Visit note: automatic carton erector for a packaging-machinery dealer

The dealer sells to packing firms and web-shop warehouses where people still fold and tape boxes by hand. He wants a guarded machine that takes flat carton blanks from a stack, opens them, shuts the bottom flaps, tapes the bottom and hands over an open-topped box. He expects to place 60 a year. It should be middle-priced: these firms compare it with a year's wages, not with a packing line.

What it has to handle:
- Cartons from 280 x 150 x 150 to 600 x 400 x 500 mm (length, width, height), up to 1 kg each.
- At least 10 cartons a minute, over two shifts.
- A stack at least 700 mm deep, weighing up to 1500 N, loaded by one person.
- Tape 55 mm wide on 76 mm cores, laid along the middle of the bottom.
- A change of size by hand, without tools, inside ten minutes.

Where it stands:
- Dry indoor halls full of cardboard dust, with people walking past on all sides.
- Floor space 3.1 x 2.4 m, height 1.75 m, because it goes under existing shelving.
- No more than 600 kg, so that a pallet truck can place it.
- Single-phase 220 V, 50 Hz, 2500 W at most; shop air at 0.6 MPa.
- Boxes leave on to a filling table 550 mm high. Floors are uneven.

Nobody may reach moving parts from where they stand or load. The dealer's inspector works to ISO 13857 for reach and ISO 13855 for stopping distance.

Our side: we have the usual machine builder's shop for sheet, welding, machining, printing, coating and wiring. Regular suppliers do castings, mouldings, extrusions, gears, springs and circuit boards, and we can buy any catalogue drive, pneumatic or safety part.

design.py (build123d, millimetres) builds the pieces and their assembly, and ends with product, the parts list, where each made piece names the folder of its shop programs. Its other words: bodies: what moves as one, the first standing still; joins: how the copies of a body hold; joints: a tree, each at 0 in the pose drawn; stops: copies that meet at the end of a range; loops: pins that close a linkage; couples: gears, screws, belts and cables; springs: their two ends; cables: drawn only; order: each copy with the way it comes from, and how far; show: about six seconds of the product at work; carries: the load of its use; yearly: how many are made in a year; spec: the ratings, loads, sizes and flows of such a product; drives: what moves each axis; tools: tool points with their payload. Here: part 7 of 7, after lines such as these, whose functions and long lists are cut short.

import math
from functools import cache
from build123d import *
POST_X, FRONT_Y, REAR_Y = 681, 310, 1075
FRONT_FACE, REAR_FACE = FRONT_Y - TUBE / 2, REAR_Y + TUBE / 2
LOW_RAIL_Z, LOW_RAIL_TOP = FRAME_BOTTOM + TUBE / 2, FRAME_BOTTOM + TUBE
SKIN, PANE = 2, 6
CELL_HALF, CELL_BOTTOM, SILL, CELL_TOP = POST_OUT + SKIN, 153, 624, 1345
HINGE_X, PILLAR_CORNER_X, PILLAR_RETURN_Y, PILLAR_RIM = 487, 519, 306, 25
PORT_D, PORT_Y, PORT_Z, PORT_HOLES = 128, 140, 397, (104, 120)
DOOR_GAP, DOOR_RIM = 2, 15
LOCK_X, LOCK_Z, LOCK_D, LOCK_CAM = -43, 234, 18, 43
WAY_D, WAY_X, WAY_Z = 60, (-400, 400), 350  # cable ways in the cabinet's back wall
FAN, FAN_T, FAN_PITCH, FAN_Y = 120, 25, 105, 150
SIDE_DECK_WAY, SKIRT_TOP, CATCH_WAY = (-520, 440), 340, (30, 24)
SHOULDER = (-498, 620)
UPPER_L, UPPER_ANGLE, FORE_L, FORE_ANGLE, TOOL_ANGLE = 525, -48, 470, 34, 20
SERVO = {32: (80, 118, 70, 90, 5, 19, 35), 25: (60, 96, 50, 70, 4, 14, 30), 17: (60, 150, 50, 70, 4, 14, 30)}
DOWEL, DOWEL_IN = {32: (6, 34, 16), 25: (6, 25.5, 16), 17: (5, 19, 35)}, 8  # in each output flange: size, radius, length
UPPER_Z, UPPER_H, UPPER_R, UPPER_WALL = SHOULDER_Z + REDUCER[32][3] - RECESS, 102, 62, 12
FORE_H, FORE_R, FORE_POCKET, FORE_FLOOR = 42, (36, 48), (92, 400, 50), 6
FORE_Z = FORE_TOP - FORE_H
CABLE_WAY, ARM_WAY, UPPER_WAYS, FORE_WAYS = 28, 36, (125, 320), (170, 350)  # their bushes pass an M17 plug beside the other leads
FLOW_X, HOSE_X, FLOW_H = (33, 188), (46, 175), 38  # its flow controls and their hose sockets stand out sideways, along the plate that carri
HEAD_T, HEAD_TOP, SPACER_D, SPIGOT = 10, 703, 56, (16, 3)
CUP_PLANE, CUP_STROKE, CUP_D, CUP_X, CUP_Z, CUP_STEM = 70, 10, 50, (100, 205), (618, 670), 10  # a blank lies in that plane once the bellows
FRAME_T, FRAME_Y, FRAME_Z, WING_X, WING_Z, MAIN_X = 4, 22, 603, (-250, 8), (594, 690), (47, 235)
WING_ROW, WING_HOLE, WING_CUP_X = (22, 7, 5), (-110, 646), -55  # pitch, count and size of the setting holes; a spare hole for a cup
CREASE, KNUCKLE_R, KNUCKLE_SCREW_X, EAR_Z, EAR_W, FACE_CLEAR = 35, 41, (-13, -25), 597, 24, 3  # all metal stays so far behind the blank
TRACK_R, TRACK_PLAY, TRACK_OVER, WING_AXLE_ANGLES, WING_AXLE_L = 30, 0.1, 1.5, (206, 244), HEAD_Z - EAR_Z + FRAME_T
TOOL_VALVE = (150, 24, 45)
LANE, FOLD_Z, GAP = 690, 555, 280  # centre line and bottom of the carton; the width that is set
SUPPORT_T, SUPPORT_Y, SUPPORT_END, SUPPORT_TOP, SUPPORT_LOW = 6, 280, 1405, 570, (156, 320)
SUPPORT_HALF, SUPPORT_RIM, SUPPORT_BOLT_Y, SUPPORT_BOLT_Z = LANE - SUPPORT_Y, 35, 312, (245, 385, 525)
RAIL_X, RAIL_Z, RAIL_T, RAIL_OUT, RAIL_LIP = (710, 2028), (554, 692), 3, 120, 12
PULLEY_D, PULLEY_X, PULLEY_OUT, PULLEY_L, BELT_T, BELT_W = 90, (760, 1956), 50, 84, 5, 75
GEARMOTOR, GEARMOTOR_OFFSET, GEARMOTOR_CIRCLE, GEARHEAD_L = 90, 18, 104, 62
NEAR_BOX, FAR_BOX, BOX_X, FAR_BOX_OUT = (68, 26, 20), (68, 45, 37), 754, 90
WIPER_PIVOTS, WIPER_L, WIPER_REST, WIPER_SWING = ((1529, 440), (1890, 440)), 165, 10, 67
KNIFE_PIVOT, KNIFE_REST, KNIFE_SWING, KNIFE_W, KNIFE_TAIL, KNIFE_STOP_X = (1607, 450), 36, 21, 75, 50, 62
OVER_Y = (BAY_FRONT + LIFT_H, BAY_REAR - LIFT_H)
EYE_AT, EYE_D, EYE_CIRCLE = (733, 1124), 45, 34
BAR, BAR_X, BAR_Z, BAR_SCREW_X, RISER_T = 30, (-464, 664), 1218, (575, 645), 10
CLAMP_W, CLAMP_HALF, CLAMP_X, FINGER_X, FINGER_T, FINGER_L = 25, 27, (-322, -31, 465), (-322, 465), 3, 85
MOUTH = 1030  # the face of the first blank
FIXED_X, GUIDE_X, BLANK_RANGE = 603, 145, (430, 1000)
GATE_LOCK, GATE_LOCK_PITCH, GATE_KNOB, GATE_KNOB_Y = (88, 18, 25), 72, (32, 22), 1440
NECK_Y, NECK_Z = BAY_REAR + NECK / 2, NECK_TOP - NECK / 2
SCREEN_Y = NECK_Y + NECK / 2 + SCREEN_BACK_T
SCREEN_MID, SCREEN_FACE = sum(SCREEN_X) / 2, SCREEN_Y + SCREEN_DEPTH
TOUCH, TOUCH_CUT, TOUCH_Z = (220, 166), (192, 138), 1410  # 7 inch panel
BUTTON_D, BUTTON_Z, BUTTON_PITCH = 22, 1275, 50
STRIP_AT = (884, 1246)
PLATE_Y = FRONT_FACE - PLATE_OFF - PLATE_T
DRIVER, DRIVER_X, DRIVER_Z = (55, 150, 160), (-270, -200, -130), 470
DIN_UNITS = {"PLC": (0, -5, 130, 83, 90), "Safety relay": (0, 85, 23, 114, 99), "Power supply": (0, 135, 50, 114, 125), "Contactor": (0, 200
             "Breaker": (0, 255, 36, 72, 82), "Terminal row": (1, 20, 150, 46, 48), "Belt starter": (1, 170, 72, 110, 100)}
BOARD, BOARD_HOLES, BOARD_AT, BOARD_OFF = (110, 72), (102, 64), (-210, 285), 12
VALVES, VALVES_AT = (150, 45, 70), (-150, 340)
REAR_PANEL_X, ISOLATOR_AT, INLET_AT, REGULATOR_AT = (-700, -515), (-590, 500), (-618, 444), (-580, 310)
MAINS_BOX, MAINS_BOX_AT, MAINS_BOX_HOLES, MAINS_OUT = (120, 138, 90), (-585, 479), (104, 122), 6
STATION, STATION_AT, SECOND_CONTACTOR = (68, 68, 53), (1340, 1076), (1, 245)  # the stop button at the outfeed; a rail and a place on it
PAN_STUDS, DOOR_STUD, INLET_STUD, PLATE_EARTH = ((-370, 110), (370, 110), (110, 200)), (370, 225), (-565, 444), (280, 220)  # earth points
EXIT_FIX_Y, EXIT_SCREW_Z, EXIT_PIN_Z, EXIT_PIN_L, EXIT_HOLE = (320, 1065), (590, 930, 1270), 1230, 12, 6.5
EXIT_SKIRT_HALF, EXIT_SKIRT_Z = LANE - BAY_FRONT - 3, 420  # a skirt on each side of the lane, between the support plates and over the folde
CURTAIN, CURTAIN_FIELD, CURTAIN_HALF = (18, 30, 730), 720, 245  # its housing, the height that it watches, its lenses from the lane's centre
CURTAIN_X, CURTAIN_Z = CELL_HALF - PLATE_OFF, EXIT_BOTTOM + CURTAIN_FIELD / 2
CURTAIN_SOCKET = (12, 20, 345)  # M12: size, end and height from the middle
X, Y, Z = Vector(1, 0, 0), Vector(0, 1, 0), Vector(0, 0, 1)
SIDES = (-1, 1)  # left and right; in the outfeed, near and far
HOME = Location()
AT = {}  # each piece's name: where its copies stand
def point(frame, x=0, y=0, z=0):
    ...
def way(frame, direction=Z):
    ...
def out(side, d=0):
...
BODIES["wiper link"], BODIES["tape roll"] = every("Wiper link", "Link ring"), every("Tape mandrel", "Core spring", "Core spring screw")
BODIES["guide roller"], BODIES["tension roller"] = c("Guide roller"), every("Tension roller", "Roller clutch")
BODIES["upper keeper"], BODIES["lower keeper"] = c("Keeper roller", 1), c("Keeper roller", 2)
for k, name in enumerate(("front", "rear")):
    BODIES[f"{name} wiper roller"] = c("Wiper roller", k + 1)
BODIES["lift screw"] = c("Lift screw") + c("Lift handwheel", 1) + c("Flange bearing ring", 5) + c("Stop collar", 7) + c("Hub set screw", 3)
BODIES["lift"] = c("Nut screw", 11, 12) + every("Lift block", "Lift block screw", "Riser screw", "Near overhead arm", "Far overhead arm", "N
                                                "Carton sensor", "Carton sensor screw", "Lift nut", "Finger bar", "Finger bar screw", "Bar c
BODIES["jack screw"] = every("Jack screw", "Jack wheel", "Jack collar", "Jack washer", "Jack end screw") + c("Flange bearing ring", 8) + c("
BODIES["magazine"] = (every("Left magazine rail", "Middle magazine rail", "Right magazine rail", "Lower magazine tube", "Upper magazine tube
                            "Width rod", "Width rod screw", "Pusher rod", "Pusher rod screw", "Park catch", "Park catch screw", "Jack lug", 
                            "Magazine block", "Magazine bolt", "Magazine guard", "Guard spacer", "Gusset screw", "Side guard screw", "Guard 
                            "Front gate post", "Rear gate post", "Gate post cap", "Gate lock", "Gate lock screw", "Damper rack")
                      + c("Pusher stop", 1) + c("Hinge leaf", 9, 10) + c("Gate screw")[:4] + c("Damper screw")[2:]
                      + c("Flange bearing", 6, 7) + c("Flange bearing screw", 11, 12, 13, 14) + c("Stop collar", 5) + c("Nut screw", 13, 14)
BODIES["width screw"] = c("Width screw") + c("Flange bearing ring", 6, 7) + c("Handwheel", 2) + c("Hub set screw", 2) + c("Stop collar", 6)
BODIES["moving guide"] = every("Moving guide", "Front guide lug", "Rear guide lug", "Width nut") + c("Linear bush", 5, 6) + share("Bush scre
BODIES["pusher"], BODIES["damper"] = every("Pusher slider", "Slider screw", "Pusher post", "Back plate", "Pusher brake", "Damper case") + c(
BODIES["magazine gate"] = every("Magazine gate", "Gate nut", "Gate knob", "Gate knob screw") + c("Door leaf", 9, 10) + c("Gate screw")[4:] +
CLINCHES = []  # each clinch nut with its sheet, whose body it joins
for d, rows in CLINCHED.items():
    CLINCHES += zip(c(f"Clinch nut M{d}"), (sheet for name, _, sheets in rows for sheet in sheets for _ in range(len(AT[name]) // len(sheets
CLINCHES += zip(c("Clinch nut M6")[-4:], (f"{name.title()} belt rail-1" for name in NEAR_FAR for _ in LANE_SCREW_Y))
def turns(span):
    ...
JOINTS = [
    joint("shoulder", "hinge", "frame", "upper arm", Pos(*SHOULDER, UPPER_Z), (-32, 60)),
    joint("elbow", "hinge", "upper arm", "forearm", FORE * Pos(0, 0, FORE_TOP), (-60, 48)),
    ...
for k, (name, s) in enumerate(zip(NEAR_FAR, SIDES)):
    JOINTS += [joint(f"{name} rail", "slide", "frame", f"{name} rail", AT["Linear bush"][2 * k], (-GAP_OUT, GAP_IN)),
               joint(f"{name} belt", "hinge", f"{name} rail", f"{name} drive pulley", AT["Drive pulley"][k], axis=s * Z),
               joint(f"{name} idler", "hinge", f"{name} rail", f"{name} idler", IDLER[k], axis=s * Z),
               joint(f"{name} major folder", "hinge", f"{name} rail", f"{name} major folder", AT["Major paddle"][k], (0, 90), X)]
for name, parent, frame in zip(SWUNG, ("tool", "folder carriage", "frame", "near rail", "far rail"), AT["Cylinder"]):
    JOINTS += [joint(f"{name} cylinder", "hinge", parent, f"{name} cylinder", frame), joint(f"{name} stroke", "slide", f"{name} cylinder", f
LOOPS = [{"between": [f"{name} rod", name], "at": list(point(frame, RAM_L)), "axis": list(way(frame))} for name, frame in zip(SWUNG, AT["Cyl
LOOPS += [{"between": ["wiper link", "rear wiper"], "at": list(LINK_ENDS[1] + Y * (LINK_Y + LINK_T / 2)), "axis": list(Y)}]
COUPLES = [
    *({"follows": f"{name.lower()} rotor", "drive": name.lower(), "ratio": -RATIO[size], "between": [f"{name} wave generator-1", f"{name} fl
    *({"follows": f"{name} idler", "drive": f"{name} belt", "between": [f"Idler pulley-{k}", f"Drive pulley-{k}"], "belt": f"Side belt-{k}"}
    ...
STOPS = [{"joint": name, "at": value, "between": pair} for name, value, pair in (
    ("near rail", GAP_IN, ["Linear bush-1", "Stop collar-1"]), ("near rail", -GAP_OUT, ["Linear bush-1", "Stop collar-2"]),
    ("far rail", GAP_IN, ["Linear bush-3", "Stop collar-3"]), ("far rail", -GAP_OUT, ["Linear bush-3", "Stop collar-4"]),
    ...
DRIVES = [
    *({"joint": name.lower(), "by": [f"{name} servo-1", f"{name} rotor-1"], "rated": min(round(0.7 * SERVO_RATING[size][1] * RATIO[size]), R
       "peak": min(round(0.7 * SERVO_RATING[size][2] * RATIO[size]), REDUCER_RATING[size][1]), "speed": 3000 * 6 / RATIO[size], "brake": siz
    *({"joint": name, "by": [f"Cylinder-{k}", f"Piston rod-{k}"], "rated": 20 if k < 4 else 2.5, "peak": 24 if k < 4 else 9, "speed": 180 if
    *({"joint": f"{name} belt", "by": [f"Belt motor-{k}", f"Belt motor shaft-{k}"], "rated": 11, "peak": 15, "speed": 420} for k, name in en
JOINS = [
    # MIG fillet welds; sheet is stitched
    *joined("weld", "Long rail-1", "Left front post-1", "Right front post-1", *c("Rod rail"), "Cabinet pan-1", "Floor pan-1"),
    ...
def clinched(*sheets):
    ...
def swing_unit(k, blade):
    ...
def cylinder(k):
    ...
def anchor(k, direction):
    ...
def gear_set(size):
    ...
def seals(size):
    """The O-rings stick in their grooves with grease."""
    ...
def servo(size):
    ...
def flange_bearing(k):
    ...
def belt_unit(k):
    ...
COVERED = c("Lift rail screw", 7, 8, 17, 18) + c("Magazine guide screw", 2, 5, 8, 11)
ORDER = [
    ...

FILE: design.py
    *put(c("Screen neck"), Z, 20), *put(c("Neck cap", 1), -X, 20), *put(c("Neck cap", 2), X, 20), *put(c("Screw bracket"), -X, 60), *put(c("Post plate"), Z, 20), *put(c("Guard post"), Z, 20),
    *put(c("Side deck"), Z, 800), *put(c("Rail pad"), Y, 20),
    *aside("rear panel", put(c("Rear panel"), Z, 1) + slid(c("Earth stud", 6), 10)), *put(["@rear panel"], Y, 40), *put(c("Rear skirt"), Z, 200),
    *(step for name in ("Deck", "Left pillar", "Right pillar") for step in aside(name.lower(), put(c(name), Z, 1) + clinched(name))), *aside("fan wall", put(c("Cabinet wall", 2), Z, 1) + clinched("Cabinet wall")),
    *aside("cabinet pan", put(c("Cabinet pan"), Z, 1) + put(c("Plate standoff")[:4], Y, 20)), *put(["@cabinet pan"], -Y, 20), *put(c("Door stop") + c("Earth stud", 3, 4, 5), Z, 60), *put(c("Cabinet wall", 1), -Y, 300), *put(["@fan wall"], -Y, 300), *put(["@deck"], -Y, 340),
    *put(["@left pillar"], -X, 60), *put(["@right pillar"], X, 60),
    *slid(c("Guard post cap"), 20), *slid(c("Rivet nut", 1, 2, 3, 4, 5, 8, 9, 10), 20, -Z), *led(c("Rivet nut", 6, 7), 150 * Y, 1200 * Z),
    *aside("foot 1", put(c("Foot", 1), Z, 1) + put(c("Foot nut", 1), Z, 140)), *aside("foot 2", put(c("Foot", 2), Z, 1) + put(c("Foot nut", 2), Z, 140)),
    *aside("foot 3", put(c("Foot", 3), Z, 1) + put(c("Foot nut", 3), Z, 140)), *aside("foot 4", put(c("Foot", 4), Z, 1) + put(c("Foot nut", 4), Z, 140)),
    *(step for k in range(1, 5) for step in put([f"@foot {k}"], -Z, 60)), 
    # cabinet and air
    *put(c("Grommet", 1, 2), -Y, 10), *put(c("Grommet", 3), Z, 10), *slid(c("Cable bush", 3), 10), *led(c("Earth nut", 6), -100 * Y, -250 * X), *slid(c("Earth nut", 3, 4, 5), 12),
    *aside("electrical plate", put(c("Mounting plate"), Z, 1) + put(c("Board standoff"), Y, 20) + slid(every("Servo driver", "DIN rail", "Valve board"), 30) + driven("Driver screw", "DIN rail screw", "Board screw", "Earth screw")
           + [step for name in DIN_UNITS for step in put(c(name, 1), X, 450)] + put(c("Contactor", 2), X, 450)),
    *put(["@electrical plate"], -Y, 300), *driven(c("Plate screw")[:4]), *put(c("Cabinet fan"), -X, 40), *driven("Fan screw"),
    *slid(every("Valve bank", "Air regulator", "Isolator", "Cable gland"), 70), *slid(c("Valve bank screw"), 70), *driven("Regulator screw"), *slid(c("Ring nut", 4, 5), 60),
    *slid(c("Mains box"), 60), *driven("Mains box screw"),
    # minor folders
    *aside("rear folder", swing_unit(1, "Rear paddle")), *aside("front folder", swing_unit(2, "Front paddle")),
    *(step for k, s in enumerate(SIDES) for step in aside(f"slide cheek {k + 1}", put(share("Slide cheek", k), Z, 1) + put(share("Folder slide", k), s * Y, 10) + driven(share("Folder slide screw", k)))),
    *aside("carriage", put(["@slide cheek 1"], Z, 1) + put(c("Cheek tie", 4), Y, 20) + put(["@rear folder"], Y, 150) + anchor(2, -Z) + driven(c("Spacer screw", 2)) + put(["@slide cheek 2"], Y, 20)
           + driven(share("Cheek screw", 2, 3)) + put(c("Folder rod"), -X, 760) + slid(c("Folder knob"), 30) + slid(c("Stop collar", 8), 260) + slid(c("Stop collar", 9), 70)
           + put(c("Rod support", 1, 3), X, 30) + put(c("Rod support", 2, 4), -X, 30)),
    *led(["@carriage"], 120 * Z, 120 * X, 300 * Z), *led(c("Rod support screw"), 60 * Z, 200 * X, 300 * Z),
    *aside("front cheeks", put(c("Folder cheek", 1), Z, 1) + put(c("Cheek tie", 3), Y, 20) + put(["@front folder"], Y, 150) + driven(c("Cheek screw", 1, 4))
           + anchor(3, -Z) + driven(c("Spacer screw", 3)) + put(c("Tongue"), Z, 60) + driven(c("Tie screw")[4:]) + put(c("Folder cheek", 2), Y, 20) + driven(c("Cheek screw", 5, 8))),
    *put(c("Cheek tie", 1), Z, 40), *put(c("Cheek tie", 2), X, 40), *driven(c("Tie screw")[:4]), *put(["@front cheeks"], Z, 400), *driven(c("Cheek screw", 2, 3, 6, 7)),
    # the arm, from the shoulder out
    *aside("shoulder", put(c("Shoulder plate"), Z, 1) + seals(32) + gear_set(32) + driven("Shoulder reducer screw") + servo(32) + slid(c("Wave set screw", 1), 70)
           + driven(c("Grease plug", 1)) + slid(c("Output dowel", 1), 10)),
    *put(["@shoulder"], Z, 200), *driven("Shoulder bolt"),
    *aside("wing", put(c("Wing plate"), Z, 1) + slid(every("Wing knuckle", "Wing lever"), 40, X) + driven("Knuckle screw") + slid(c("Wing bush"), 12, -Z)
           + slid(c("Suction cup", 5, 6), 30) + slid(c("Cup nut", 5, 6), 24) + cylinder(1)),
    *aside("tool", put(c("Tool head"), Z, 1) + put(c("Main cup frame"), -Z, 20) + driven("Cup frame screw") + slid(c("Suction cup", 1, 2, 3, 4), 30) + slid(c("Cup nut", 1, 2, 3, 4), 24)
           + put(c("Tool valve"), Z, 20) + driven("Tool valve screw") + put(c("Pin spacer", 1), -Z, 10) + driven(c("Spacer screw", 1))),
    *aside("wrist spacer", put(c("Wrist spacer"), Z, 1) + slid(c("Tool dowel"), DOWEL[17][2], -Z)),  # pressed on the bench, so that no force goes through the reducer's bearing
    *aside("forearm", put(c("Forearm"), Z, 1) + slid(c("Cable bush", 1, 2), 10) + gear_set(17) + put(c("Wrist coupling"), Z, 20) + put(c("Wrist bell"), Z, 90)
           + driven("Wrist reducer screw") + servo(17) + put(c("Forearm cover"), -Z, 10) + driven("Forearm cover screw")
           + put(["@wrist spacer"], -Z, 40) + put(["@tool"], -Z, 60) + driven("Tool screw") + put(["@wing"], way(TOOL, -X), 120) + put(c("Arm ring", 5, 6), way(TOOL, X + Y), 40)
           + slid(c("Wing axle"), WING_AXLE_L + 15) + slid(c("Anchor pin", 1), 32)),
    *aside("ejectors", put(c("Ejector bar"), Z, 1) + put(c("Ejector"), Z, 20)),
    *aside("elbow adapter", put(c("Elbow adapter"), Z, 1) + seals(25)),
    *aside("arm", put(c("Upper arm"), Z, 1) + slid(c("Arm bush"), 10) + gear_set(25) + put(["@elbow adapter"], Z, 30) + driven("Elbow reducer screw") + servo(25)
           + slid(c("Wave set screw", 2), 60) + driven(c("Grease plug", 2)) + slid(c("Output dowel", 2), 10) + put(["@forearm"], -Z, 12) + driven("Forearm screw")
           + put(c("Ejector stem"), -Z, 10) + put(["@ejectors"], -Z, 40) + driven("Ejector bar screw")),
    *put(["@arm"], Z, 800), *driven("Upper arm screw"), *put(c("Upper arm cover"), Z, 20), *driven("Upper cover screw"),
    # lift: the blocks are slid aside for the screws under them
    *unit(["Lift rail-1", "Lift block-1"], 30, Y), *unit(["Lift rail-2", "Lift block-2"], 30, Y), *slid([screw for screw in c("Lift rail screw") if screw not in COVERED], 45),
    *(step | {"aside": {block_: [0, 0, -200] for block_ in c("Lift block")}} for step in slid(COVERED[:4], 45)),
    *aside("finger bar", put(c("Bar riser"), Z, 1) + put(c("Finger bar"), Y, 40) + driven("Finger bar screw") + put(c("Bar clamp", 3), -X, 960) + put(c("Bar clamp", 2), -X, 460) + put(c("Bar clamp", 1), -X, 170)
           + driven("Clamp screw") + put(every("Blank finger", "Blank switch"), -Z, 30) + driven("Finger screw")),
    # the exit guard hangs on its pins, drawn a little off the posts, until the overhead arms have been passed through it and screwed on
    *slid(c("Exit guard pin"), EXIT_PIN_L), *aside("exit guard", put(c("Exit guard"), Z, 1) + put(c("Plate standoff")[4:], X, 20)), *put(["@exit guard"], X, 40),
    *put(every("Near overhead arm", "Far overhead arm"), X, 100), *put(c("Nut bracket"), Y, 20), *put(["@finger bar"], -Y, 150),
    *(step | {"aside": {copy: [3, 0, 0] for copy in c("Exit guard") + c("Plate standoff")[4:]}} for step in driven("Lift block screw", "Riser screw")), *driven(c("Panel screw")[4:]),
    *led(c("Light curtain"), -10 * X, 900 * Z), *driven(c("Plate screw")[4:]),
    *put(c("Cross bar"), X, 400), *driven("Cross bar screw", "Floating screw"), *put(c("Hold-down plate"), -Z, 40), *driven("Hold-down screw"), *slid(c("Carton sensor"), 40), *driven("Carton sensor screw"),
    *put(c("Lift nut"), Z, 10), *driven(c("Nut screw", 11, 12)), *put(c("Lift screw"), Z, 600), *flange_bearing(5), *put(c("Stop collar", 7), -Z, 25), *slid(c("Lift handwheel", 1), 40), *driven(c("Hub set screw", 3)),
    # outfeed
    *belt_unit(0), *belt_unit(1),
    *aside("outfeed", put(c("Gap rod"), Z, 1) + put(c("Stop collar", 1), -Y, 280) + put(c("Stop collar", 3), Y, 280) + put(["@near carrier"], -Y, 300) + put(["@far carrier"], Y, 300)
           + put(c("Stop collar", 2), -Y, 50) + put(c("Stop collar", 4), Y, 50) + put(c("Gap screw"), Y, 900) + slid(c("Gap nut"), 220) + driven(share("Nut screw", 0, 3) + share("Nut screw", 1, 3))
           + put(c("Sprocket"), -Y, 60) + driven(c("Hub set screw", 5, 6)) + [{"put": c("Chain"), "in_place": "wound"}] + put(c("Chain tensioner"), -Y, 30)
           + put(c("Near support plate"), -Y, 60) + put(c("Far support plate"), Y, 60) + driven("Gap rod screw", "Tensioner screw") + [step for k in range(1, 5) for step in flange_bearing(k)]
           + put(c("End plate"), -Z, 240) + driven("End plate screw") + slid(c("Handwheel", 1), 40) + driven(c("Hub set screw", 1))
           + put(every("Sensor junction box", "Motor junction box"), Z, 20) + driven("Near box screw", "Far box screw") + slid(c("Stop station"), 20) + slid(c("Station screw"), 70)),
    *put(["@outfeed"], X, 300), *led(c("Support bolt"), 40 * X, -420 * Z),
    # each lane shield goes out through the carton's opening, up into the guard's hem, and along that on to its rail
    *(step for shield, s in zip(c("Lane shield"), SIDES) for step in led([shield], 4 * Z, -120 * s * Y, -80 * Z, -100 * X, 900 * Z)), *driven(c("Shield screw")[3:]),
    # tape head
    *aside("front wiper", put(c("Wiper arm", 1), Z, 1) + put(c("Wiper roller", 1), Z, 40) + put(c("Keeper roller"), -X, 40) + put(c("Arm pin", 1, 4) + c("Link pin", 1) + c("Wiper bush", 1), Y, 90)),
    *aside("rear wiper", put(c("Wiper arm", 2), Z, 1) + put(c("Wiper roller", 2), Z, 40) + put(c("Arm pin", 2, 3) + c("Link pin", 2) + c("Wiper bush", 2), Y, 90)),
    *aside("wiper link", put(c("Wiper link"), Z, 1) + slid(c("Link ring"), 10)),
    *aside("knife", put(c("Knife arm"), Z, 1) + put(every("Knife pin", "Knife bush"), Y, 80) + slid(c("Knife blade"), 60, X) + driven("Blade screw") + slid(c("Blade guard"), 90, Y)
           + put(c("Link pin", 3), Y, 90) + slid(c("Knife ring"), 10)),
    *aside("knife buffer", put(c("Pusher stop", 3), Z, 1) + put(c("Arm ring", 9), Y, 20) + put(c("Arm ring", 10), Y, 20) + put(c("Arm ring", 8), -Y, 20)
           + put(c("Pusher stop", 4), Y, 20) + put(c("Pusher stop", 2), -Y, 20) + put(c("Arm ring", 11), Y, 20) + put(c("Arm ring", 7), -Y, 20)),
    *aside("tension roller", put(c("Tension roller"), Z, 1) + slid(c("Roller clutch"), 30)),
    *aside("mandrel", put(c("Tape mandrel"), Z, 1) + slid(c("Core spring"), 10, X) + driven("Core spring screw")),
    *aside("tape head", put(c("Near taper plate"), Z, 1) + put(c("Taper pin") + c("Clutch pin", 1), Y, 10) + slid(c("Pivot washer"), 10) + driven("Pivot screw", c("Taper pin screw", 1, 2, 3, 4, 6))
           + put(c("Arm ring", 1, 2), Y, 100) + put(["@front wiper"], Y, 100) + put(["@rear wiper"], Y, 100) + put(["@knife"], Y, 100) + put(["@tension roller"], Y, 100)
           + put(["@knife buffer"], way(KNIFE, -Y), 60) + put(c("Clutch pin", 2), Y, 100) + driven(c("Taper pin screw", 5))
           + put(c("Guard spring"), -Z, 120) + put(every("Wiper spring", "Knife spring"), -Z, 60) + put(c("Guide roller") + c("Arm ring", 3, 4), Y, 100) + put(["@wiper link"], Y, 100)
           + put(c("Far taper plate"), Y, 10) + driven(c("Taper pin screw")[-len(TAPER_PINS):])
           + put(c("Roll arm"), Y, 10) + driven("Roll arm screw") + put(every("Roll guide", "Brake washer"), -Y, 20) + driven("Roll guide screw") + put(["@mandrel"], -Y, 20)
           + slid(c("Spring seat", 1), 30) + slid(c("Brake spring"), 30) + slid(c("Spring seat", 2), 10) + slid(c("Mandrel pin"), 100) + slid(c("Mandrel nut"), 10)),
    *aside("tape box", put(c("Near tape box side"), Z, 1) + put(c("Far tape box side"), Y, 10) + put(c("Bed plate"), Z, 10)), *led(["@tape box"], 2 * X, 60 * Z + 20 * X), *driven("Tape box screw"),
    *put(["@tape head"], -Z, 260), *led(c("Taper spacer"), 10 * X, 40 * Z), *driven("Taper hanger screw"),
    # magazine
    *aside("moving guide", put(c("Moving guide"), Z, 1) + put(every("Front guide lug", "Rear guide lug"), -X, 10) + slid(c("Linear bush", 5, 6), 80) + slid(share("Bush screw", 2, 3), 55)
           + slid(c("Width nut"), 10) + driven(c("Nut screw", 9, 10))),
    *aside("pusher", put(c("Pusher post"), Z, 1) + put(c("Back plate"), -Y, 10) + slid(c("Pusher slider"), 10, -Z) + driven("Slider screw")
           + unit(every("Damper case", "Damper pinion"), 20) + driven(c("Damper screw", 1, 2))),
    *aside("magazine", put(c("Lower magazine tube"), Z, 1) + slid(every("Left magazine rail", "Middle magazine rail", "Right magazine rail"), 20) + put(c("Upper magazine tube"), way(MAG, Y), 20)
           + put(c("Magazine gusset", 1), -X, 140) + put(c("Magazine gusset", 2), X, 20) + put(c("Guide stay"), way(MAG), 20) + put(c("Fixed guide"), -X, 20)
           + put(every("Front gate post", "Rear gate post"), X, 20) + put(c("Jack lug"), way(MAG, Y), 20) + put(c("Jack nut"), -Z, 40) + driven(c("Nut screw", 13, 14))
           + slid(c("Damper rack"), 20) + driven(c("Damper screw")[2:]) + slid(c("Gate post cap"), 20)
           + unit(["Flange bearing-7", "Flange bearing ring-7"], 50) + driven(c("Flange bearing screw", 13, 14)) + put(["@moving guide"], way(MAG), 130)
           + put(c("Stop collar", 5, 6), way(MAG, -Z), 60) + put(c("Width rod"), -X, 740) + slid(c("Width rod screw"), 60)
           + put(c("Width screw"), -X, 760) + flange_bearing(6) + slid(c("Handwheel", 2), 40) + driven(c("Hub set screw", 2)) + put(["@pusher"], way(MAG), 60) + put(c("Pusher stop", 1), way(MAG), 60)
           + slid(c("Pusher rod"), 1000) + slid(c("Pusher rod screw"), 60) + slid(c("Pusher brake"), 30) + slid(c("Park catch"), 10) + driven("Park catch screw") + slid(c("Magazine plug"), 20)),
    *(step for k in (1, 2) for step in unit(c("Magazine guide", k) + share("Magazine block", k - 1), 30, Y)), *slid([screw for screw in c("Magazine guide screw") if screw not in COVERED], 45),
    *(step | {"aside": {block_: [0, 0, -55] for block_ in c("Magazine block")}} for step in slid(COVERED[4:], 45)),
    *flange_bearing(8), *put(c("Thrust bearing", 1), Z, 10), *put(c("Thrust bearing", 2), Z, 10), *put(c("Jack wheel"), Z, 10), *put(c("Jack collar"), Z, 10), *put(["@magazine"], Y, 200),
    *slid(share("Magazine bolt", 0, 4) + share("Magazine bolt", 2, 4), 900), *led(share("Magazine bolt", 1, 4) + share("Magazine bolt", 3, 4), 20 * Y, 20 * Y + 120 * Z),
    *put(c("Jack screw"), Z, 400), *driven(c("Hub set screw", 4)), *put(c("Jack washer"), Z, 10), *driven("Jack end screw"),
    *aside("rear guard", put(c("Rear guard"), Z, 1) + put(c("Guard fork"), Y, 10) + driven("Fork screw")), *put(["@rear guard"], Y, 20), *driven(c("Guard screw")[6:]),
    *slid(c("Guard rib"), 20, Y), *slid(c("Guard washer")[:4], 10), *driven(c("Rib screw")[:4]),
    *put(c("Guard spacer"), -X, 20), *put(c("Magazine guard"), Z, 900), *slid(c("Guard washer")[4:], 10), *driven("Gusset screw", "Side guard screw", c("Rib screw")[4:]),
    *put(c("Side shield"), X, 80), *driven(c("Shield screw")[:3]), *slid(c("Gate lock"), 20), *driven("Gate lock screw"),
    *aside("gate", put(c("Magazine gate"), Z, 1) + put(c("Door striker", 3), -X, 10) + put(c("Gate knob"), X, 10) + driven(c("Striker screw", 5, 6), "Gate knob screw")), *put(["@gate"], X, 30),
    *(step for k in (9, 10) for step in put([f"Hinge leaf-{k}", f"Door leaf-{k}"], X, 20)), *driven("Gate screw"), *slid(c("Gate nut"), 12),
    # screen, guards and doors
    *led(c("Cable bush", 5), 38 * Z, 100 * Y), *put(c("Screen back"), Y, 10), *driven("Neck screw"), *slid(c("Cable bush", 4), 10),
    *aside("screen", put(c("Screen box"), Z, 1) + led([nut for nut, sheet in CLINCHES if sheet == "Screen box-1"][::2], 10 * Y, 60 * Z, -40 * Y)
           + led([nut for nut, sheet in CLINCHES if sheet == "Screen box-1"][1::2], 10 * Y, -60 * Z, -40 * Y) + slid(c("Touch screen") + c("Stop button", 1) + c("Push button"), 60) + driven("Touch screen screw") + led(c("Ring nut", 1, 2, 3), -50 * Y, 100 * Z, -100 * Y)
           + led(c("Screen terminals"), 10 * Y, 100 * Z, -100 * Y) + driven("Terminal screw")),
    *put(["@screen"], Y, 20), *driven("Screen back screw"), *put(every("Left panel", "End guard"), -X, 20), *driven(c("Panel screw")[:4], c("Guard screw")[:6]), *put(c("Door catch"), Z, 20), *driven("Catch screw"),
    *aside("right door", put(c("Right lower door"), Z, 1) + put(c("Door tab") + c("Earth stud", 2), Y, 10) + clinched("Right lower door") + slid(c("Earth nut", 2), 12)),
    *aside("left door", put(c("Left lower door"), Z, 1) + put(c("Earth stud", 1), Y, 10) + clinched("Left lower door") + slid(c("Earth nut", 1), 12)
           + unit(["Lock barrel-1", "Lock plug-1"], 30) + slid(c("Lock nut"), 25) + slid(c("Lock cam"), 10) + driven("Lock screw")),
    *led(["@left door"], 130 * X, -40 * Y), led(["@right door"], Vector(20, -2, 0), -60 * Y)[0] | {"turn": {"at": [DOOR_GAP, DOOR_RIM, LOCK_Z], "axis": list(Z), "angle": -5}},
    *(step for k in (1, 2) for step in aside(f"pane {k}", put(c("Blue door", k), Z, 1) + put(c("Door striker", k), Y, 10) + driven(share("Striker screw", k - 1, 3))) + put([f"@pane {k}"], -Y, 20)),
    *(step for k in range(1, 9) for step in put([f"Hinge leaf-{k}", f"Door leaf-{k}"], -Y, 20)),
    *driven("Hinge screw", "Blue door screw"), *slid(c("Blue door nut"), 12),
]


def lead(d, finish, *route):
    """A cable through corners, each (body, place), rounded to four diameters."""
    through = []
    for k, (body, spot) in enumerate(route):
        before, after = spot - route[k - 1][1] if k else None, route[k + 1][1] - spot if k + 1 < len(route) else None
        if before is None or after is None:
            through.append((body, spot, (after if before is None else before).normalized()))
            continue
        room = min(before.length * (0.9 if k == 1 else 0.49), after.length * (0.9 if k + 2 == len(route) else 0.49))
        leg = min(max(4 * d * math.tan(math.radians(before.get_angle(after)) / 2), 2 * d), room)
        through += [(body, spot - before.normalized() * leg, before.normalized()), (body, spot + after.normalized() * leg, after.normalized())]
    return {"d": d, "finish": finish, "through": [[body, [round(v, 1) for v in spot], [round(v, 3) for v in heading]] for body, spot, heading in through]}


def via(*spots, body="frame", frame=HOME):
    return [(body, point(frame, *spot)) for spot in spots]


def beside(route, *offset):
    """The route of one cable of a bundle: it starts so far off the bundle's middle, and keeps its place round the corners."""
    offset, shifted = Vector(*offset), []
    for k, (body, spot) in enumerate(route):
        before = (spot - route[k - 1][1] if k else route[1][1] - spot).normalized()
        mitre = (before + (route[k + 1][1] - spot).normalized()).normalized() if k + 1 < len(route) else before
        shifted.append((body, spot + offset - before * (offset.dot(mitre) / before.dot(mitre))))
        offset -= mitre * (2 * offset.dot(mitre))
    return shifted


def lug(name, s, y, dx=0, copy=0):
    """A terminal in the top (1) or bottom (-1) of a unit on the top-hat rails."""
    x, _, z = AT[name][copy].position
    return x + dx, y, z + s * DIN_UNITS[name][4] / 2


def across(a, z, b):
    """From one terminal up or down to the height z, along it, and to the other."""
    return via(a, (*a[:2], z), (*b[:2], z), b)


def to_grommet(a, k, dx, dz, y):
    """From a terminal through one of the cabinet's two grommets, to that y in the cell."""
    x, z = WAY_X[k] + dx, WAY_Z + dz
    return via(a, (*a[:2], z), (x, a[1], z), (x, y, z))


def socket(size, body):
    frame, length = SERVO[size][:2]
    return via((0, frame / 2 + 55, 44 - length), (0, frame / 2 + 14, 44 - length), body=body, frame=AT[f"{JOINT[size]} servo"][0])


def under(route, z):
    """Joins a route that starts upward, from that height."""
    return via((route[0][1].X, route[0][1].Y, z)) + route[1:]


def port(k, j, reach_):
    """The last two corners of a hose to a cylinder's rear (0) or front (1) flow control."""
    return via((HOSE_X[j], -reach_, 0), (HOSE_X[j], -FLOW_H, 0), body=f"{SWUNG[k]} cylinder", frame=AT["Cylinder"][k])


def reed(k, reach_):
    """The last two corners of the lead to a cylinder's reed switches."""
    return via((66, -reach_, 12), (66, -13.5, 12), body=f"{SWUNG[k]} cylinder", frame=AT["Cylinder"][k])


def outlet(k, j, y):
    x, z = VALVES_AT[0] + 46 - 23 * k, VALVES_AT[1] - 15 + 25 * j
    return via((x, FRONT_FACE + VALVES[1], z), (x, y, z))

POWER, SERVO_LEAD, SIGNAL, EARTH, AIR, VACUUM = "black rubber", "#d86a14 rubber", "grey rubber", "#7fae2a plastic", "#2b6fd0 plastic", "#202226 plastic"
PLUG_Y, LOW_RUN, STUD_TOP = PLATE_Y - DRIVER[1] - 5, LOW_RAIL_TOP + 20, CELL_BOTTOM + SKIN + 10
upper = lambda *spots: via(*spots, body="upper arm", frame=UPPER * Pos(0, 0, UPPER_Z))
fore = lambda *spots: via(*spots, body="forearm", frame=FORE * Pos(0, 0, FORE_Z))
tool = lambda *spots: via(*spots, body="tool", frame=TOOL)
# Up through the side deck, a loop under the shoulder, along inside the upper arm and out behind it
UP_ARM = via((*SIDE_DECK_WAY, 480), (*SIDE_DECK_WAY, 652), (-400, 385, 652)) + upper((UPPER_WAYS[0] + 90, 60, -34), (UPPER_WAYS[0], 0, -34), (UPPER_WAYS[0], 0, UPPER_H / 2), (UPPER_WAYS[1], 0, UPPER_H / 2), (UPPER_WAYS[1], 130, UPPER_H / 2))
FORE_MID = (FORE_H - FORE_FLOOR) / 2
# A loop behind the elbow, and along inside the forearm
DOWN_ARM = UP_ARM[:-1] + upper((UPPER_WAYS[1], 300, UPPER_H / 2)) + fore((FORE_WAYS[0], 110, FORE_MID), (FORE_WAYS[0], 0, FORE_MID), (FORE_WAYS[1], 0, FORE_MID), (FORE_WAYS[1], 90, FORE_MID))
ELBOW_LEAD, WRIST_LEAD, TOOL_LEAD, TOOL_AIR = beside(UP_ARM, 6.5, 6.5, 0), beside(DOWN_ARM, -2, 4, 0), beside(DOWN_ARM, -5, -5, 0), beside(DOWN_ARM, 5, -5, 0)
VALVE_X, VALVE_TOP = sum(MAIN_X) / 2 + 5, HEAD_TOP + TOOL_VALVE[2]

GATE_LEAD = tuple(point(AT["Gate lock"][0], GATE_LOCK[0] / 2, 0, 15))
ejector = lambda k, *spots: via(*spots, body="forearm", frame=AT["Ejector"][k])
curtain = lambda s, k, dx=0: (CURTAIN_X - CURTAIN_SOCKET[1] - dx, LANE + s * (CURTAIN_HALF + CURTAIN[1] / 2), CURTAIN_Z + k * CURTAIN_SOCKET[2])
cup = lambda k, *spots: via(*spots, body="tool" if k < 4 else "wing", frame=AT["Suction cup"][k])
terminals = lambda dy, dz: (STRIP_AT[0] - 13, SCREEN_Y + SKIN + dy, STRIP_AT[1] + dz)
to_valve = lambda dx, y, rise: tool((45, -y, VALVE_TOP + rise), (VALVE_X + dx, 14, VALVE_TOP + rise), (VALVE_X + dx, 14, VALVE_TOP))
TO_SCREEN = via((WAY_X[1] + 4, 350, LOW_RUN + 10), (WAY_X[1] + 4, 420, LOW_RUN + 10), (500, 540, LOW_RUN), (500, 540, 185), (500, 985, 185), (620, 985, 240), (POST_X, 985, 300), (POST_X, 985, SILL), (POST_X, REAR_Y, SILL),
                (POST_X, REAR_Y, NECK_Z), (POST_X, SCREEN_Y + 42, NECK_Z))
FOLDER_HOSES = [  # cylinder, port, its reach, the way there
    (2, 0, 72, outlet(0, 0, 365) + via((790, 365, 325), (790, 595, 325), (845, 595, 340))), (2, 1, 73, outlet(0, 1, 365) + via((752, 365, 350), (752, 600, 350), (760, 600, 435))),
    (1, 0, 70, outlet(2, 0, 395) + via((595, 395, 325))), (1, 1, 70, outlet(2, 1, 395) + via((475, 395, 350), (475, 480, 325))),
    (3, 0, 70, outlet(1, 0, 380) + via((700, 380, 325), (765, 388, 255))), (3, 1, 70, outlet(1, 1, 380) + via((735, 380, 350), (770, 395, 378))),
    *((4, j, 70, outlet(3, j, 450) + via((VALVES_AT[0] - 23, 520, 180 + 20 * j), (VALVES_AT[0] - 23, 860, 180 + 20 * j), (VALVES_AT[0] - 23, 940, 250 + 25 * j), (750, 940, 250 + 25 * j), (785, 990, 252 + 90 * j))) for j in (0, 1))]
# 220 V 16 A: gland and isolator in the mains box, breaker; then the 24 V supply, and through two contactors in series the three servo drivers (17 A peak each) and the belts' inverter (2 x 0.7 A).
# Earth: from the gland to a stud on the frame; studs in the cabinet for the terminal row and for each steel door; the plate by its own screw; motors by a core of their leads.
# 24 V 5 A: from the supply to the fan and the terminal row; from there to PLC, safety relay, valve board, screen, sensors and the brake plug of the third driver.
# Servos: each has one hybrid cable (power 4 x 0.75, at the shoulder 4 x 1.5, and encoder) with an M17 plug, from its own driver.
# The wrist's cable also has a brake pair 2 x 0.5: the third driver's brake output lifts that brake (24 V 0.3 A) whenever it is enabled.
# Belt motors: three phases from the inverter, by their junction box, which also takes their thermal cut-outs back. The PLC runs the inverter by the terminal row; its ramp of 0.1 s stops a carton in 22.
# Valves: PLC outputs 1 to 5, valve board; channels 1 to 4 go to the valve bank, 5 by the terminal row and the tool lead to the wing's valve.
# The tool lead also serves the ejectors, their vacuum switches and the wing's reed switches. The folders' reed switches reach the PLC by the valve bank's sockets.
# Carton sensor (by its junction box) and blank switch: PLC inputs. Screen and push buttons: the screen lead, inside the right rear post.
# Stop circuit, two channels: the stop button, the stop station and the guard locks of the doors and of the magazine's gate each have a lead of their own to the safety relay. Its instant contact has the PLC brake the arm;
# 0.5 s later its delayed contacts take the torque off all three drivers and drop the dump valve and both contactors, whose mirror contacts it watches. Only then do the guard locks let go.
# Light curtain: the receiver's lead of eight cores takes its two OSSD outputs to the safety relay, where a broken beam acts as a stop button does, and brings it 24 V and the PLC's gating signal.
# A link lead, tied along the exit guard over its opening, feeds the emitter.
# Gating: only if that signal comes as a carton breaks the beams from the lowest up to its own height are those beams muted, until it has passed and for 4 s at most; the beams above it stay live.
# The tool comes nearer than 170 to the beams only behind a carton that it pushes, and draws back while that carton fills the opening.
# Air 0.6 MPa: regulator, valve bank; its take-off feeds the manifold of the wing's valve, and from there the ejectors. One ejector empties the main frame's four cups, the other the wing's two; each has its vacuum switch.
# The major folders' valves stand on regulator plates at 0.15 MPa; if a reed switch does not report a paddle shut in time, the PLC opens it again and stops the belts.
# Where leads and hoses reach the lift, the magazine, the belt rails and the rear folder they are coiled, and stretch with the settings; they are drawn straight
CABLES = [
    lead(10, POWER, *via((INLET_AT[0], 1450, 5), (INLET_AT[0], 1230, 5), (INLET_AT[0], 1230, INLET_AT[1]), (INLET_AT[0], REAR_FACE + SKIN - 15, INLET_AT[1]))),
    lead(6, POWER, *via((INLET_AT[0] - 7, REAR_FACE + SKIN - 15, INLET_AT[1]), (INLET_AT[0] - 7, 1022, INLET_AT[1]), (ISOLATOR_AT[0] - 5, 1022, ISOLATOR_AT[1]), (ISOLATOR_AT[0] - 5, REAR_FACE + SKIN - 50, ISOLATOR_AT[1]))),
    lead(9, POWER, *via((ISOLATOR_AT[0] + MAINS_OUT, REAR_FACE + SKIN - 50, ISOLATOR_AT[1]), (ISOLATOR_AT[0] + MAINS_OUT, 900, ISOLATOR_AT[1]), (-600, 345, WAY_Z + 16), (WAY_X[0] - 14, 345, WAY_Z + 12), (WAY_X[0] - 14, 200, WAY_Z + 12)),
         *via((WAY_X[0] - 14, 245, 600)), *across(lug("Breaker", 1, 245), 600, lug("Breaker", 1, 245))[1::-1]),
    lead(3, EARTH, *via((INLET_AT[0] + 8, REAR_FACE + SKIN - 15, INLET_AT[1]), (INLET_AT[0] + 8, 1060, INLET_AT[1]), (INLET_STUD[0], 1060, INLET_STUD[1]), (INLET_STUD[0], REAR_FACE - 10, INLET_STUD[1]))),
    lead(3, EARTH, *via((*PAN_STUDS[2], STUD_TOP), (*PAN_STUDS[2], 205), (90, 240, 232), lug("Terminal row", -1, 240, 70))),
    lead(3, EARTH, *via(lug("Terminal row", -1, 260, 60), (80, 260, PLATE_EARTH[1]), (PLATE_EARTH[0] - 30, 260, PLATE_EARTH[1]), (PLATE_EARTH[0] - 3, PLATE_Y - 2, PLATE_EARTH[1]))),
    *(lead(3, EARTH, *via((x, y, STUD_TOP), (x, y, 300)), *via((x, 38, 300), (x, 38, DOOR_STUD[1]), (x, SKIN + 10, DOOR_STUD[1]), body=f"{name} lower door")) for name, (x, y) in zip(("left", "right"), PAN_STUDS)),
    lead(6, POWER, *via(lug("Breaker", -1, 255, -5), lug("Contactor", 1, 255, 5, 1))), lead(6, POWER, *across(lug("Breaker", -1, 240, 8), 385, lug("Power supply", -1, 240, 12))),
    lead(6, POWER, *across(lug("Contactor", -1, 225, 0, 1), 200, (245, 150, 405)), *across(lug("Contactor", -1, 222), 405, lug("Contactor", -1, 222))[1::-1]),
    lead(6, POWER, *across(lug("Contactor", 1, 228, -14), 555, (186, 160, 365)), *across(lug("Belt starter", 1, 228, 16), 365, lug("Belt starter", 1, 228, 16))[1::-1]),
    lead(8, POWER, *across(lug("Contactor", 1, 222), 585, (DRIVER_X[2] - 15, PLUG_Y, DRIVER_Z + 20))),
    *(lead(d, finish, *via((a + dx, PLUG_Y - y, z), (a + dx, PLUG_Y - 45, z), (b + dx, PLUG_Y - 45, z), (b + dx, PLUG_Y - y, z)))
      for d, finish, dx, y, top in ((8, POWER, -15, 5, 0), (5, SIGNAL, 13, 3, 32), (4, SIGNAL, 13, 3, 66)) for k, (a, b) in enumerate(zip(DRIVER_X, DRIVER_X[1:])) for z in [DRIVER_Z + top - 14 * k]),
    lead(5, SIGNAL, *across(lug("PLC", 1, 225, -40), 565, (DRIVER_X[2] + 50, PLUG_Y + 1, DRIVER_Z + 10)), *via((DRIVER_X[2] + 20, PLUG_Y + 1, DRIVER_Z + 10))),
    lead(5, SIGNAL, *across(lug("Power supply", -1, 255, -12), 380, lug("Terminal row", 1, 255, 50))),
    lead(4, SIGNAL, *via(lug("Terminal row", 1, 244, -48), (-28, 244, 378), (-28, PLUG_Y - 25, 378), (DRIVER_X[2] + 13, PLUG_Y - 25, DRIVER_Z - 71), (DRIVER_X[2] + 13, PLUG_Y - 3, DRIVER_Z - 71))),  # 24 V for the wrist's brake
    lead(5, SIGNAL, *via(lug("Terminal row", 1, 258, -60), lug("PLC", -1, 258, -35))), lead(4, SIGNAL, *via(lug("Terminal row", 1, 246, 70), lug("Safety relay", -1, 246, 5))),
    lead(4, SIGNAL, *across(lug("Safety relay", 1, 255), 570, lug("Contactor", 1, 255))), lead(4, SIGNAL, *across(lug("Terminal row", -1, 245, 45), 205, lug("Belt starter", -1, 245, -20))),
    lead(4, SIGNAL, *across(lug("Safety relay", -1, 228, 5), 345, lug("Contactor", 1, 242, -12, 1))), lead(4, SIGNAL, *across(lug("Safety relay", 1, 243, -5), 560, lug("PLC", 1, 243, 50))),
    lead(4, SIGNAL, *across(lug("Safety relay", 1, 214, -5), 575, (DRIVER_X[2] + 13, PLUG_Y + 1, DRIVER_Z + 72))),
    lead(4, SIGNAL, *across(lug("Safety relay", 1, 200), 600, (*CATCH_WAY, SILL))),
    lead(4, SIGNAL, *across(lug("Power supply", -1, 200, 12), 335, (340, 200, 250)), *via((HINGE_X - 19, FAN_Y, 250), (HINGE_X - 19, FAN_Y, PORT_Z - FAN / 2))),
    lead(6, SIGNAL, *across(lug("PLC", -1, 255, -55), 352, (BOARD_AT[0] + 30, 255, BOARD_AT[1] + 33))), lead(5, SIGNAL, *across(lug("Terminal row", -1, 255, -60), 222, (BOARD_AT[0] + 30, 255, BOARD_AT[1] - 33))),
    lead(6, SIGNAL, *to_grommet((BOARD_AT[0] - 30, 255, BOARD_AT[1] + 33), 0, 14, -6, 330), *via((VALVES_AT[0] - 140, 330, WAY_Z - 6), (VALVES_AT[0] - 120, 296, VALVES_AT[1] + 20), (VALVES_AT[0] - VALVES[0] / 2, 296, VALVES_AT[1] + 20))),
    lead(4, SIGNAL, *via((BOARD_AT[0] - 21, 255, BOARD_AT[1] + 33), (BOARD_AT[0] - 21, 255, 338), (BOARD_AT[0] + 10, 236, 338), (-45, 236, 338), lug("Terminal row", 1, 236, -65))),
    lead(4, SIGNAL, *to_grommet(lug("Safety relay", -1, 205, -5), 0, 14, 12, 455), *via((-410, 560, 330), (REGULATOR_AT[0] + 7, 1000, REGULATOR_AT[1] + 24), (REGULATOR_AT[0] + 7, REAR_FACE + SKIN, REGULATOR_AT[1] + 24))),
    # the arm
    lead(12, SERVO_LEAD, *to_grommet((DRIVER_X[0] - 15, PLUG_Y, DRIVER_Z - 70), 0, 0, 14, 500), *via((SHOULDER[0], 511, WAY_Z + 14)), *socket(32, "frame")),
    lead(10, SERVO_LEAD, *to_grommet((DRIVER_X[1] - 15, PLUG_Y, DRIVER_Z - 70), 0, 0, 0, 445), *under(ELBOW_LEAD, WAY_Z), *socket(25, "upper arm")),
    lead(10, SERVO_LEAD, *to_grommet((DRIVER_X[2] - 15, PLUG_Y, DRIVER_Z - 70), 0, 0, -14, 490), *under(WRIST_LEAD, WAY_Z - 14), *fore((400, 100, 30)), *socket(17, "forearm")),
    lead(6, SIGNAL, *across(lug("Terminal row", -1, 242, -40), 200, (WAY_X[0] - 14, 200, WAY_Z - 10))[:-1], *via((WAY_X[0] - 14, 200, WAY_Z - 10), (WAY_X[0] - 14, 360, WAY_Z - 10)), *under(TOOL_LEAD, WAY_Z - 5),
         *fore((325, 100, 78), (325, -70, 78)), *to_valve(-15, 95, 58)),
    lead(6, AIR, *outlet(4, 0, 420), *under(TOOL_AIR, WAY_Z - 35), *fore((368, 95, 66), (340, -58, 66)), *to_valve(-35, 80, 45)),
    lead(6, AIR, *ejector(1, (0, 6, 27), (0, 6, 82)), *fore((160, -68, 50), (330, -72, 50)), *to_valve(5, 112, 70)),
    *(lead(d, finish, *ejector(0, (13, 0, z), (45, 0, z), (75, y, z)), *ejector(1, (75, -y, z), (45, 0, z), (13, 0, z))) for d, finish, y, z in ((6, AIR, 20, 7), (4, SIGNAL, -20, 15))),
    lead(4, SIGNAL, *ejector(1, (-6, 0, 27), (-6, 0, 68)), *fore((160, -54, 36), (330, -56, 36)), *to_valve(-55, 66, 30)),
    lead(6, VACUUM, *ejector(0, (0, 24, 13), (0, 55, 13)), *fore((42, 60, -8), (45, -64, -8), (110, -64, 20), (330, -66, 20)), *tool((58, -75, 728), (58, 40, 728), (CREASE - 13, CUP_PLANE - 8, 722)),
         *via((WING_CUP_X + 20, CUP_PLANE - 12, 712), (WING_CUP_X - 50, CUP_PLANE - 12, 700), (WING_CUP_X - 50, -45, 700), body="wing", frame=TOOL), *cup(5, (0, 0, -70), (0, 0, -24))),
    lead(6, VACUUM, *ejector(1, (0, 24, 13), (0, 58, 13)), *fore((135, -125, 8), (330, -84, 8)), *tool((CUP_X[0] - 4, -84, 742)), *cup(0, (0, 0, -90), (0, 0, -24))),
    *(lead(6, VACUUM, *cup(k, (3.5, 0, -18.5)), *cup(k + 1, (-3.5, 0, -18.5))) for k in (0, 2)),
    *(lead(6, VACUUM, *cup(low, (0, -3.5, -18.5)), *cup(high, (0, 3.5, -18.5))) for low, high in ((1, 3), (4, 5))),
    *(lead(6, AIR, *tool((VALVE_X + 20 * j, 2, HEAD_TOP + 22), (VALVE_X + 20 * j, -38 - 70 * j, HEAD_TOP + 4 - 10 * j)), *port(0, 1 - j, 75)) for j in (0, 1)),
    lead(4, SIGNAL, *tool((VALVE_X + 10, 2, HEAD_TOP + 32), (VALVE_X + 10, -90, HEAD_TOP + 14)), *reed(0, 55)),
    # air and folders
    lead(10, AIR, *via((REGULATOR_AT[0] - 100, 1450, 5), (REGULATOR_AT[0] - 100, 1130, 5), (REGULATOR_AT[0] - 100, 1130, REGULATOR_AT[1] + 21), (REGULATOR_AT[0] - 40, 1130, REGULATOR_AT[1] + 21))),
    lead(10, AIR, *via((REGULATOR_AT[0] - 3, REAR_FACE + SKIN, REGULATOR_AT[1] + 20), (REGULATOR_AT[0] - 3, 900, REGULATOR_AT[1] + 20), (-330, 500, 280), (-330, 296, VALVES_AT[1] - 22), (VALVES_AT[0] - VALVES[0] / 2, 296, VALVES_AT[1] - 22))),
    *(lead(6, AIR, *route, *port(k, j, reach_)) for k, j, reach_, route in FOLDER_HOSES),
    *(lead(4, SIGNAL, *beside(route, 0, 0, -8 if k < 3 else 8), *reed(k, reach_ - 12)) for k, j, reach_, route in FOLDER_HOSES if j == 0),
    lead(5, SIGNAL, *across(lug("PLC", 1, 233, 30), 552, (WAY_X[1] - 42, 233, WAY_Z + 42)),
         *via((WAY_X[1], 233, WAY_Z), (WAY_X[1], 308, WAY_Z), (WAY_X[1] - 50, 308, WAY_Z + 50), (VALVES_AT[0] + 130, 296, VALVES_AT[1] + 20), (VALVES_AT[0] + VALVES[0] / 2, 296, VALVES_AT[1] + 20))),
    # outfeed, lift and screen
    lead(8, POWER, *across(lug("Belt starter", -1, 243, 15), 180, (WAY_X[1] + 14, 243, WAY_Z + 4)), *via((WAY_X[1] + 14, 335, WAY_Z + 4)), *via((WAY_X[1] + 14, 335, LOW_RUN), (560, 540, LOW_RUN), (560, 540, 185), (560, 880, 185), (600, 975, 250), (645, 975, EXIT_SKIRT_Z - 20)),
         *via((BOX_X, out(1, 130), EXIT_SKIRT_Z - 20), (BOX_X, out(1, 155), 708), (BOX_X, out(1, FAR_BOX_OUT) + FAR_BOX[1] / 2, 708), body="far rail")),
    lead(7, POWER, *via(*((BOX_X + 12, y, z) for y, z in ((out(1, FAR_BOX_OUT) + FAR_BOX[1] / 2, 708), (out(1, 145), 708), (out(1, 145), 400), (out(1, PULLEY_OUT + GEARMOTOR_OFFSET + 43), 400))), body="far rail")),
    lead(7, POWER, *via((BOX_X - 12, out(1, FAR_BOX_OUT) + FAR_BOX[1] / 2, 708), (BOX_X - 12, out(1, 145), 708), (BOX_X - 26, out(1, 145), 150), body="far rail"),
         *via((BOX_X - 26, out(-1, 90), 175), (BOX_X - 26, out(-1, 90), RAIL_Z[0] - GEARHEAD_L - 125), body="near rail")),
    lead(8, SIGNAL, *to_grommet(lug("PLC", -1, 218, 55), 1, 0, 16, 350), *beside(TO_SCREEN, -4, 0, 0),
         *via((POST_X - 4, SCREEN_Y + 42, STRIP_AT[1] - 10), (800, SCREEN_Y + 13, STRIP_AT[1] - 10), terminals(11, -10))),
    lead(5, SIGNAL, *to_grommet(lug("Safety relay", -1, 216, -5), 1, 12, 16, 350), *beside(TO_SCREEN, 4, 0, 0),
         *via((SCREEN_MID + BUTTON_PITCH, SCREEN_Y + 36, NECK_Z - 20), (SCREEN_MID + BUTTON_PITCH, SCREEN_Y + 36, BUTTON_Z), (SCREEN_MID + BUTTON_PITCH, SCREEN_FACE - 45, BUTTON_Z))),
    *(lead(4, SIGNAL, *via(terminals(6 + 5 * k, 12), (x, terminals(6 + 5 * k, 0)[1], STRIP_AT[1] + 12), (x, SCREEN_Y + 45, BUTTON_Z), (x, SCREEN_FACE - 45, BUTTON_Z))) for k, x in enumerate(SCREEN_MID + j * BUTTON_PITCH for j in (-1, 0))),
    lead(5, SIGNAL, *via((STRIP_AT[0], SCREEN_Y + 13, STRIP_AT[1] + 19), (STRIP_AT[0], SCREEN_Y + 13, 1320), (SCREEN_MID + 60, SCREEN_Y + 40, TOUCH_Z - 40), (SCREEN_MID + 60, SCREEN_FACE - 34, TOUCH_Z - 40))),
    lead(5, SIGNAL, *to_grommet(lug("Safety relay", -1, 195, 5), 1, -16, -2, 335), *via((WAY_X[1] - 16, 335, LOW_RUN), (470, 540, LOW_RUN), (470, 540, 185), (470, 1000, 185), (620, 1034, LOW_RUN), (745, 1034, LOW_RUN), (745, 1050, 520),
         (STATION_AT[0] - 90, 1050, 520), (STATION_AT[0] - 90, 1050, SUPPORT_TOP + 25), (STATION_AT[0] - STATION[0] / 2, 1050, SUPPORT_TOP + 25))),
    lead(5, SIGNAL, *to_grommet(lug("Safety relay", -1, 184, -5), 1, -15, 10, 345), *via((WAY_X[1] - 8, 345, LOW_RUN + 24), (484, 540, LOW_RUN + 24), (484, 540, 185), (484, 1015, 185), (648, 1030, 260), (648, 1112, 260), (625, 1130, 260)),
         *via((625, 1390, 370), (GATE_LEAD[0], 1390, 400), GATE_LEAD, body="magazine")),
    lead(5, SIGNAL, *to_grommet(lug("PLC", -1, 238, 40), 1, 14, -12, 315), *via((560, 315, WAY_Z - 12), (640, 350, EXIT_SKIRT_Z - 20), (BOX_X - 12, 350, EXIT_SKIRT_Z - 20), (BOX_X - 12, 350, SUPPORT_TOP + 10), (BOX_X - 12, SUPPORT_Y + SUPPORT_RIM, SUPPORT_TOP + 10))),
    lead(4, SIGNAL, *via((BOX_X + 12, SUPPORT_Y + SUPPORT_RIM, SUPPORT_TOP + 10), (BOX_X + 12, 342, SUPPORT_TOP + 10), (712, 342, 660)),
         *via((712, 336, EYE_AT[1] - 70), (EYE_AT[0], 326, EYE_AT[1]), (EYE_AT[0], OVER_Y[0] - 12, EYE_AT[1]), body="lift")),
    lead(4, SIGNAL, *to_grommet(lug("PLC", -1, 262, 25), 1, -4, -16, 320), *via((WAY_X[1] - 4, 320, LOW_RUN + 40), (360, 400, LOW_RUN), (445, 540, LOW_RUN), (445, 540, 185), (445, 900, 185), (635, 1015, 300), (635, 1038, 700)),
         *via((635, 1038, BAR_Z - 34), (CLAMP_X[1] + 19, 1038, BAR_Z - 34), body="lift")),
    # light curtain
    lead(6, SIGNAL, *across(lug("Safety relay", -1, 207, 5), 385, (WAY_X[1] - 8, 207, WAY_Z - 6)),
         *via((WAY_X[1] - 8, 327, WAY_Z - 6), (WAY_X[1] - 8, 327, 420), (600, curtain(-1, -1)[1], 540), curtain(-1, -1, 36), curtain(-1, -1))),
    lead(4, SIGNAL, *via(curtain(-1, 1), curtain(-1, 1, 21), (655, LANE - 220, 1280), (703, LANE - 170, 1300), (703, LANE + 170, 1300), (655, LANE + 220, 1280), curtain(1, 1, 21), curtain(1, 1))),
]


# ---- one carton
def reach(x, y):
    """The arm's joint values that bring the wrist there, with the cups facing the magazine."""
    dx, dy = x - SHOULDER[0], y - SHOULDER[1]
    bend = math.acos((dx ** 2 + dy ** 2 - UPPER_L ** 2 - FORE_L ** 2) / (2 * UPPER_L * FORE_L))
    upper = math.degrees(math.atan2(dy, dx) - math.atan2(FORE_L * math.sin(bend), UPPER_L + FORE_L * math.cos(bend)))
    fore = upper + math.degrees(bend)
    return {"shoulder": round(upper - UPPER_ANGLE, 1), "elbow": round(fore - upper - FORE_ANGLE + UPPER_ANGLE, 1), "wrist": round(FORE_ANGLE - TOOL_ANGLE - fore, 1)}


def both(what, value, names=NEAR_FAR):
    return {f"{name} {what}": value for name in names}


# A long carton is moved on over the raised front paddle until its rear flap can just swing up behind that paddle's tip, where the rear folder has been set;
# the belts wait for the major folders when its tail has passed the front cheeks.
CARTON_L, FOLD_X, NIP_X, BELT_SPEED = 280, 605, 780, 400  # the carton's front is folded at FOLD_X, and the belts have it at NIP_X; degrees a second
PICK_X, FORM_X, PUSH_TO = (x - CARTON_L - CREASE for x in (FIXED_X, FOLD_X, NIP_X))
PICK_Y, FORM_Y, MINORS = MOUTH - CUP_PLANE, out(-1) - CUP_PLANE, ("rear", "front")
SHOW, clock = [], 0
for move, seconds in (
        (reach(PICK_X, PICK_Y - 80) | {"width crank": turns([FIXED_X - CARTON_L - GAP - GUIDE_X])[0]}, 0.8), (reach(PICK_X, PICK_Y), 0.2),  # the guide is set, and the cups take the first blank
        (reach(PICK_X, PICK_Y - 150) | {"magazine feed": -8}, 0.3), (reach(FORM_X, FORM_Y), 0.5), ({"wing": 90}, 0.5),  # it is drawn out and opened
        ({"rear minor folder": 90}, 0.3), ({"front minor folder": 90}, 0.3), (reach(PUSH_TO, FORM_Y), 0.5),  # the minor flaps close, and it is pushed between the belts
        (reach(FORM_X, FORM_Y - 30), 0.6), (both("minor folder", 0, MINORS) | {"wing": 0}, 0.6), (both("major folder", 90), 0.3),  # under the tongue the major flaps close
        ({"shoulder": 0, "elbow": 0, "wrist": 0}, 0.6), ({"front wiper": WIPER_SWING, "tape roll": 60}, 0.4), ({"knife": KNIFE_SWING, "tape roll": 150}, 0.3),  # it runs over the tape head
        (both("major folder", 0) | {"tape roll": 360}, 0.8), ({"knife": 0, "blade guard": KNIFE_SWING}, 0.1), ({"blade guard": 0}, 0.1),  # the knife cuts behind it, and the guard comes back
        ({"front wiper": 0}, 0.6)):  # the rear roller wipes the end down
    clock += seconds
    SHOW.append({"move": move | both("belt", round(BELT_SPEED * clock)), "seconds": seconds, "steady": True})

product = {
    "name": "Automatic carton erector with a three-axis servo arm",
    "yearly": 60,
    "pieces": PIECES, "bodies": BODIES, "joins": JOINS, "joints": JOINTS, "stops": STOPS, "loops": LOOPS, "couples": COUPLES, "drives": DRIVES,
    "springs": [{"copy": f"{name} spring-1", "from": ["frame", list(a)], "to": [body, list(b)]} for name, body, (a, b) in zip(("Wiper", "Knife", "Guard"), ("rear wiper", "knife", "blade guard"), SPRING_ENDS)],
    "tools": [{"on": "Main cup frame-1", "at": list(point(TOOL, sum(CUP_X) / 2, FRAME_Y + FRAME_T, sum(CUP_Z) / 2)), "payload_kg": 1}],
    "cables": CABLES, "order": ORDER,
    "show": SHOW,
    "carries": [{"on": every("Fixed guide", "Moving guide"), "newtons": 1500}],
    "spec": {"size": [2740, 2100, 1580], "grams": 500000, "volts": 220, "watts": 2500},
}
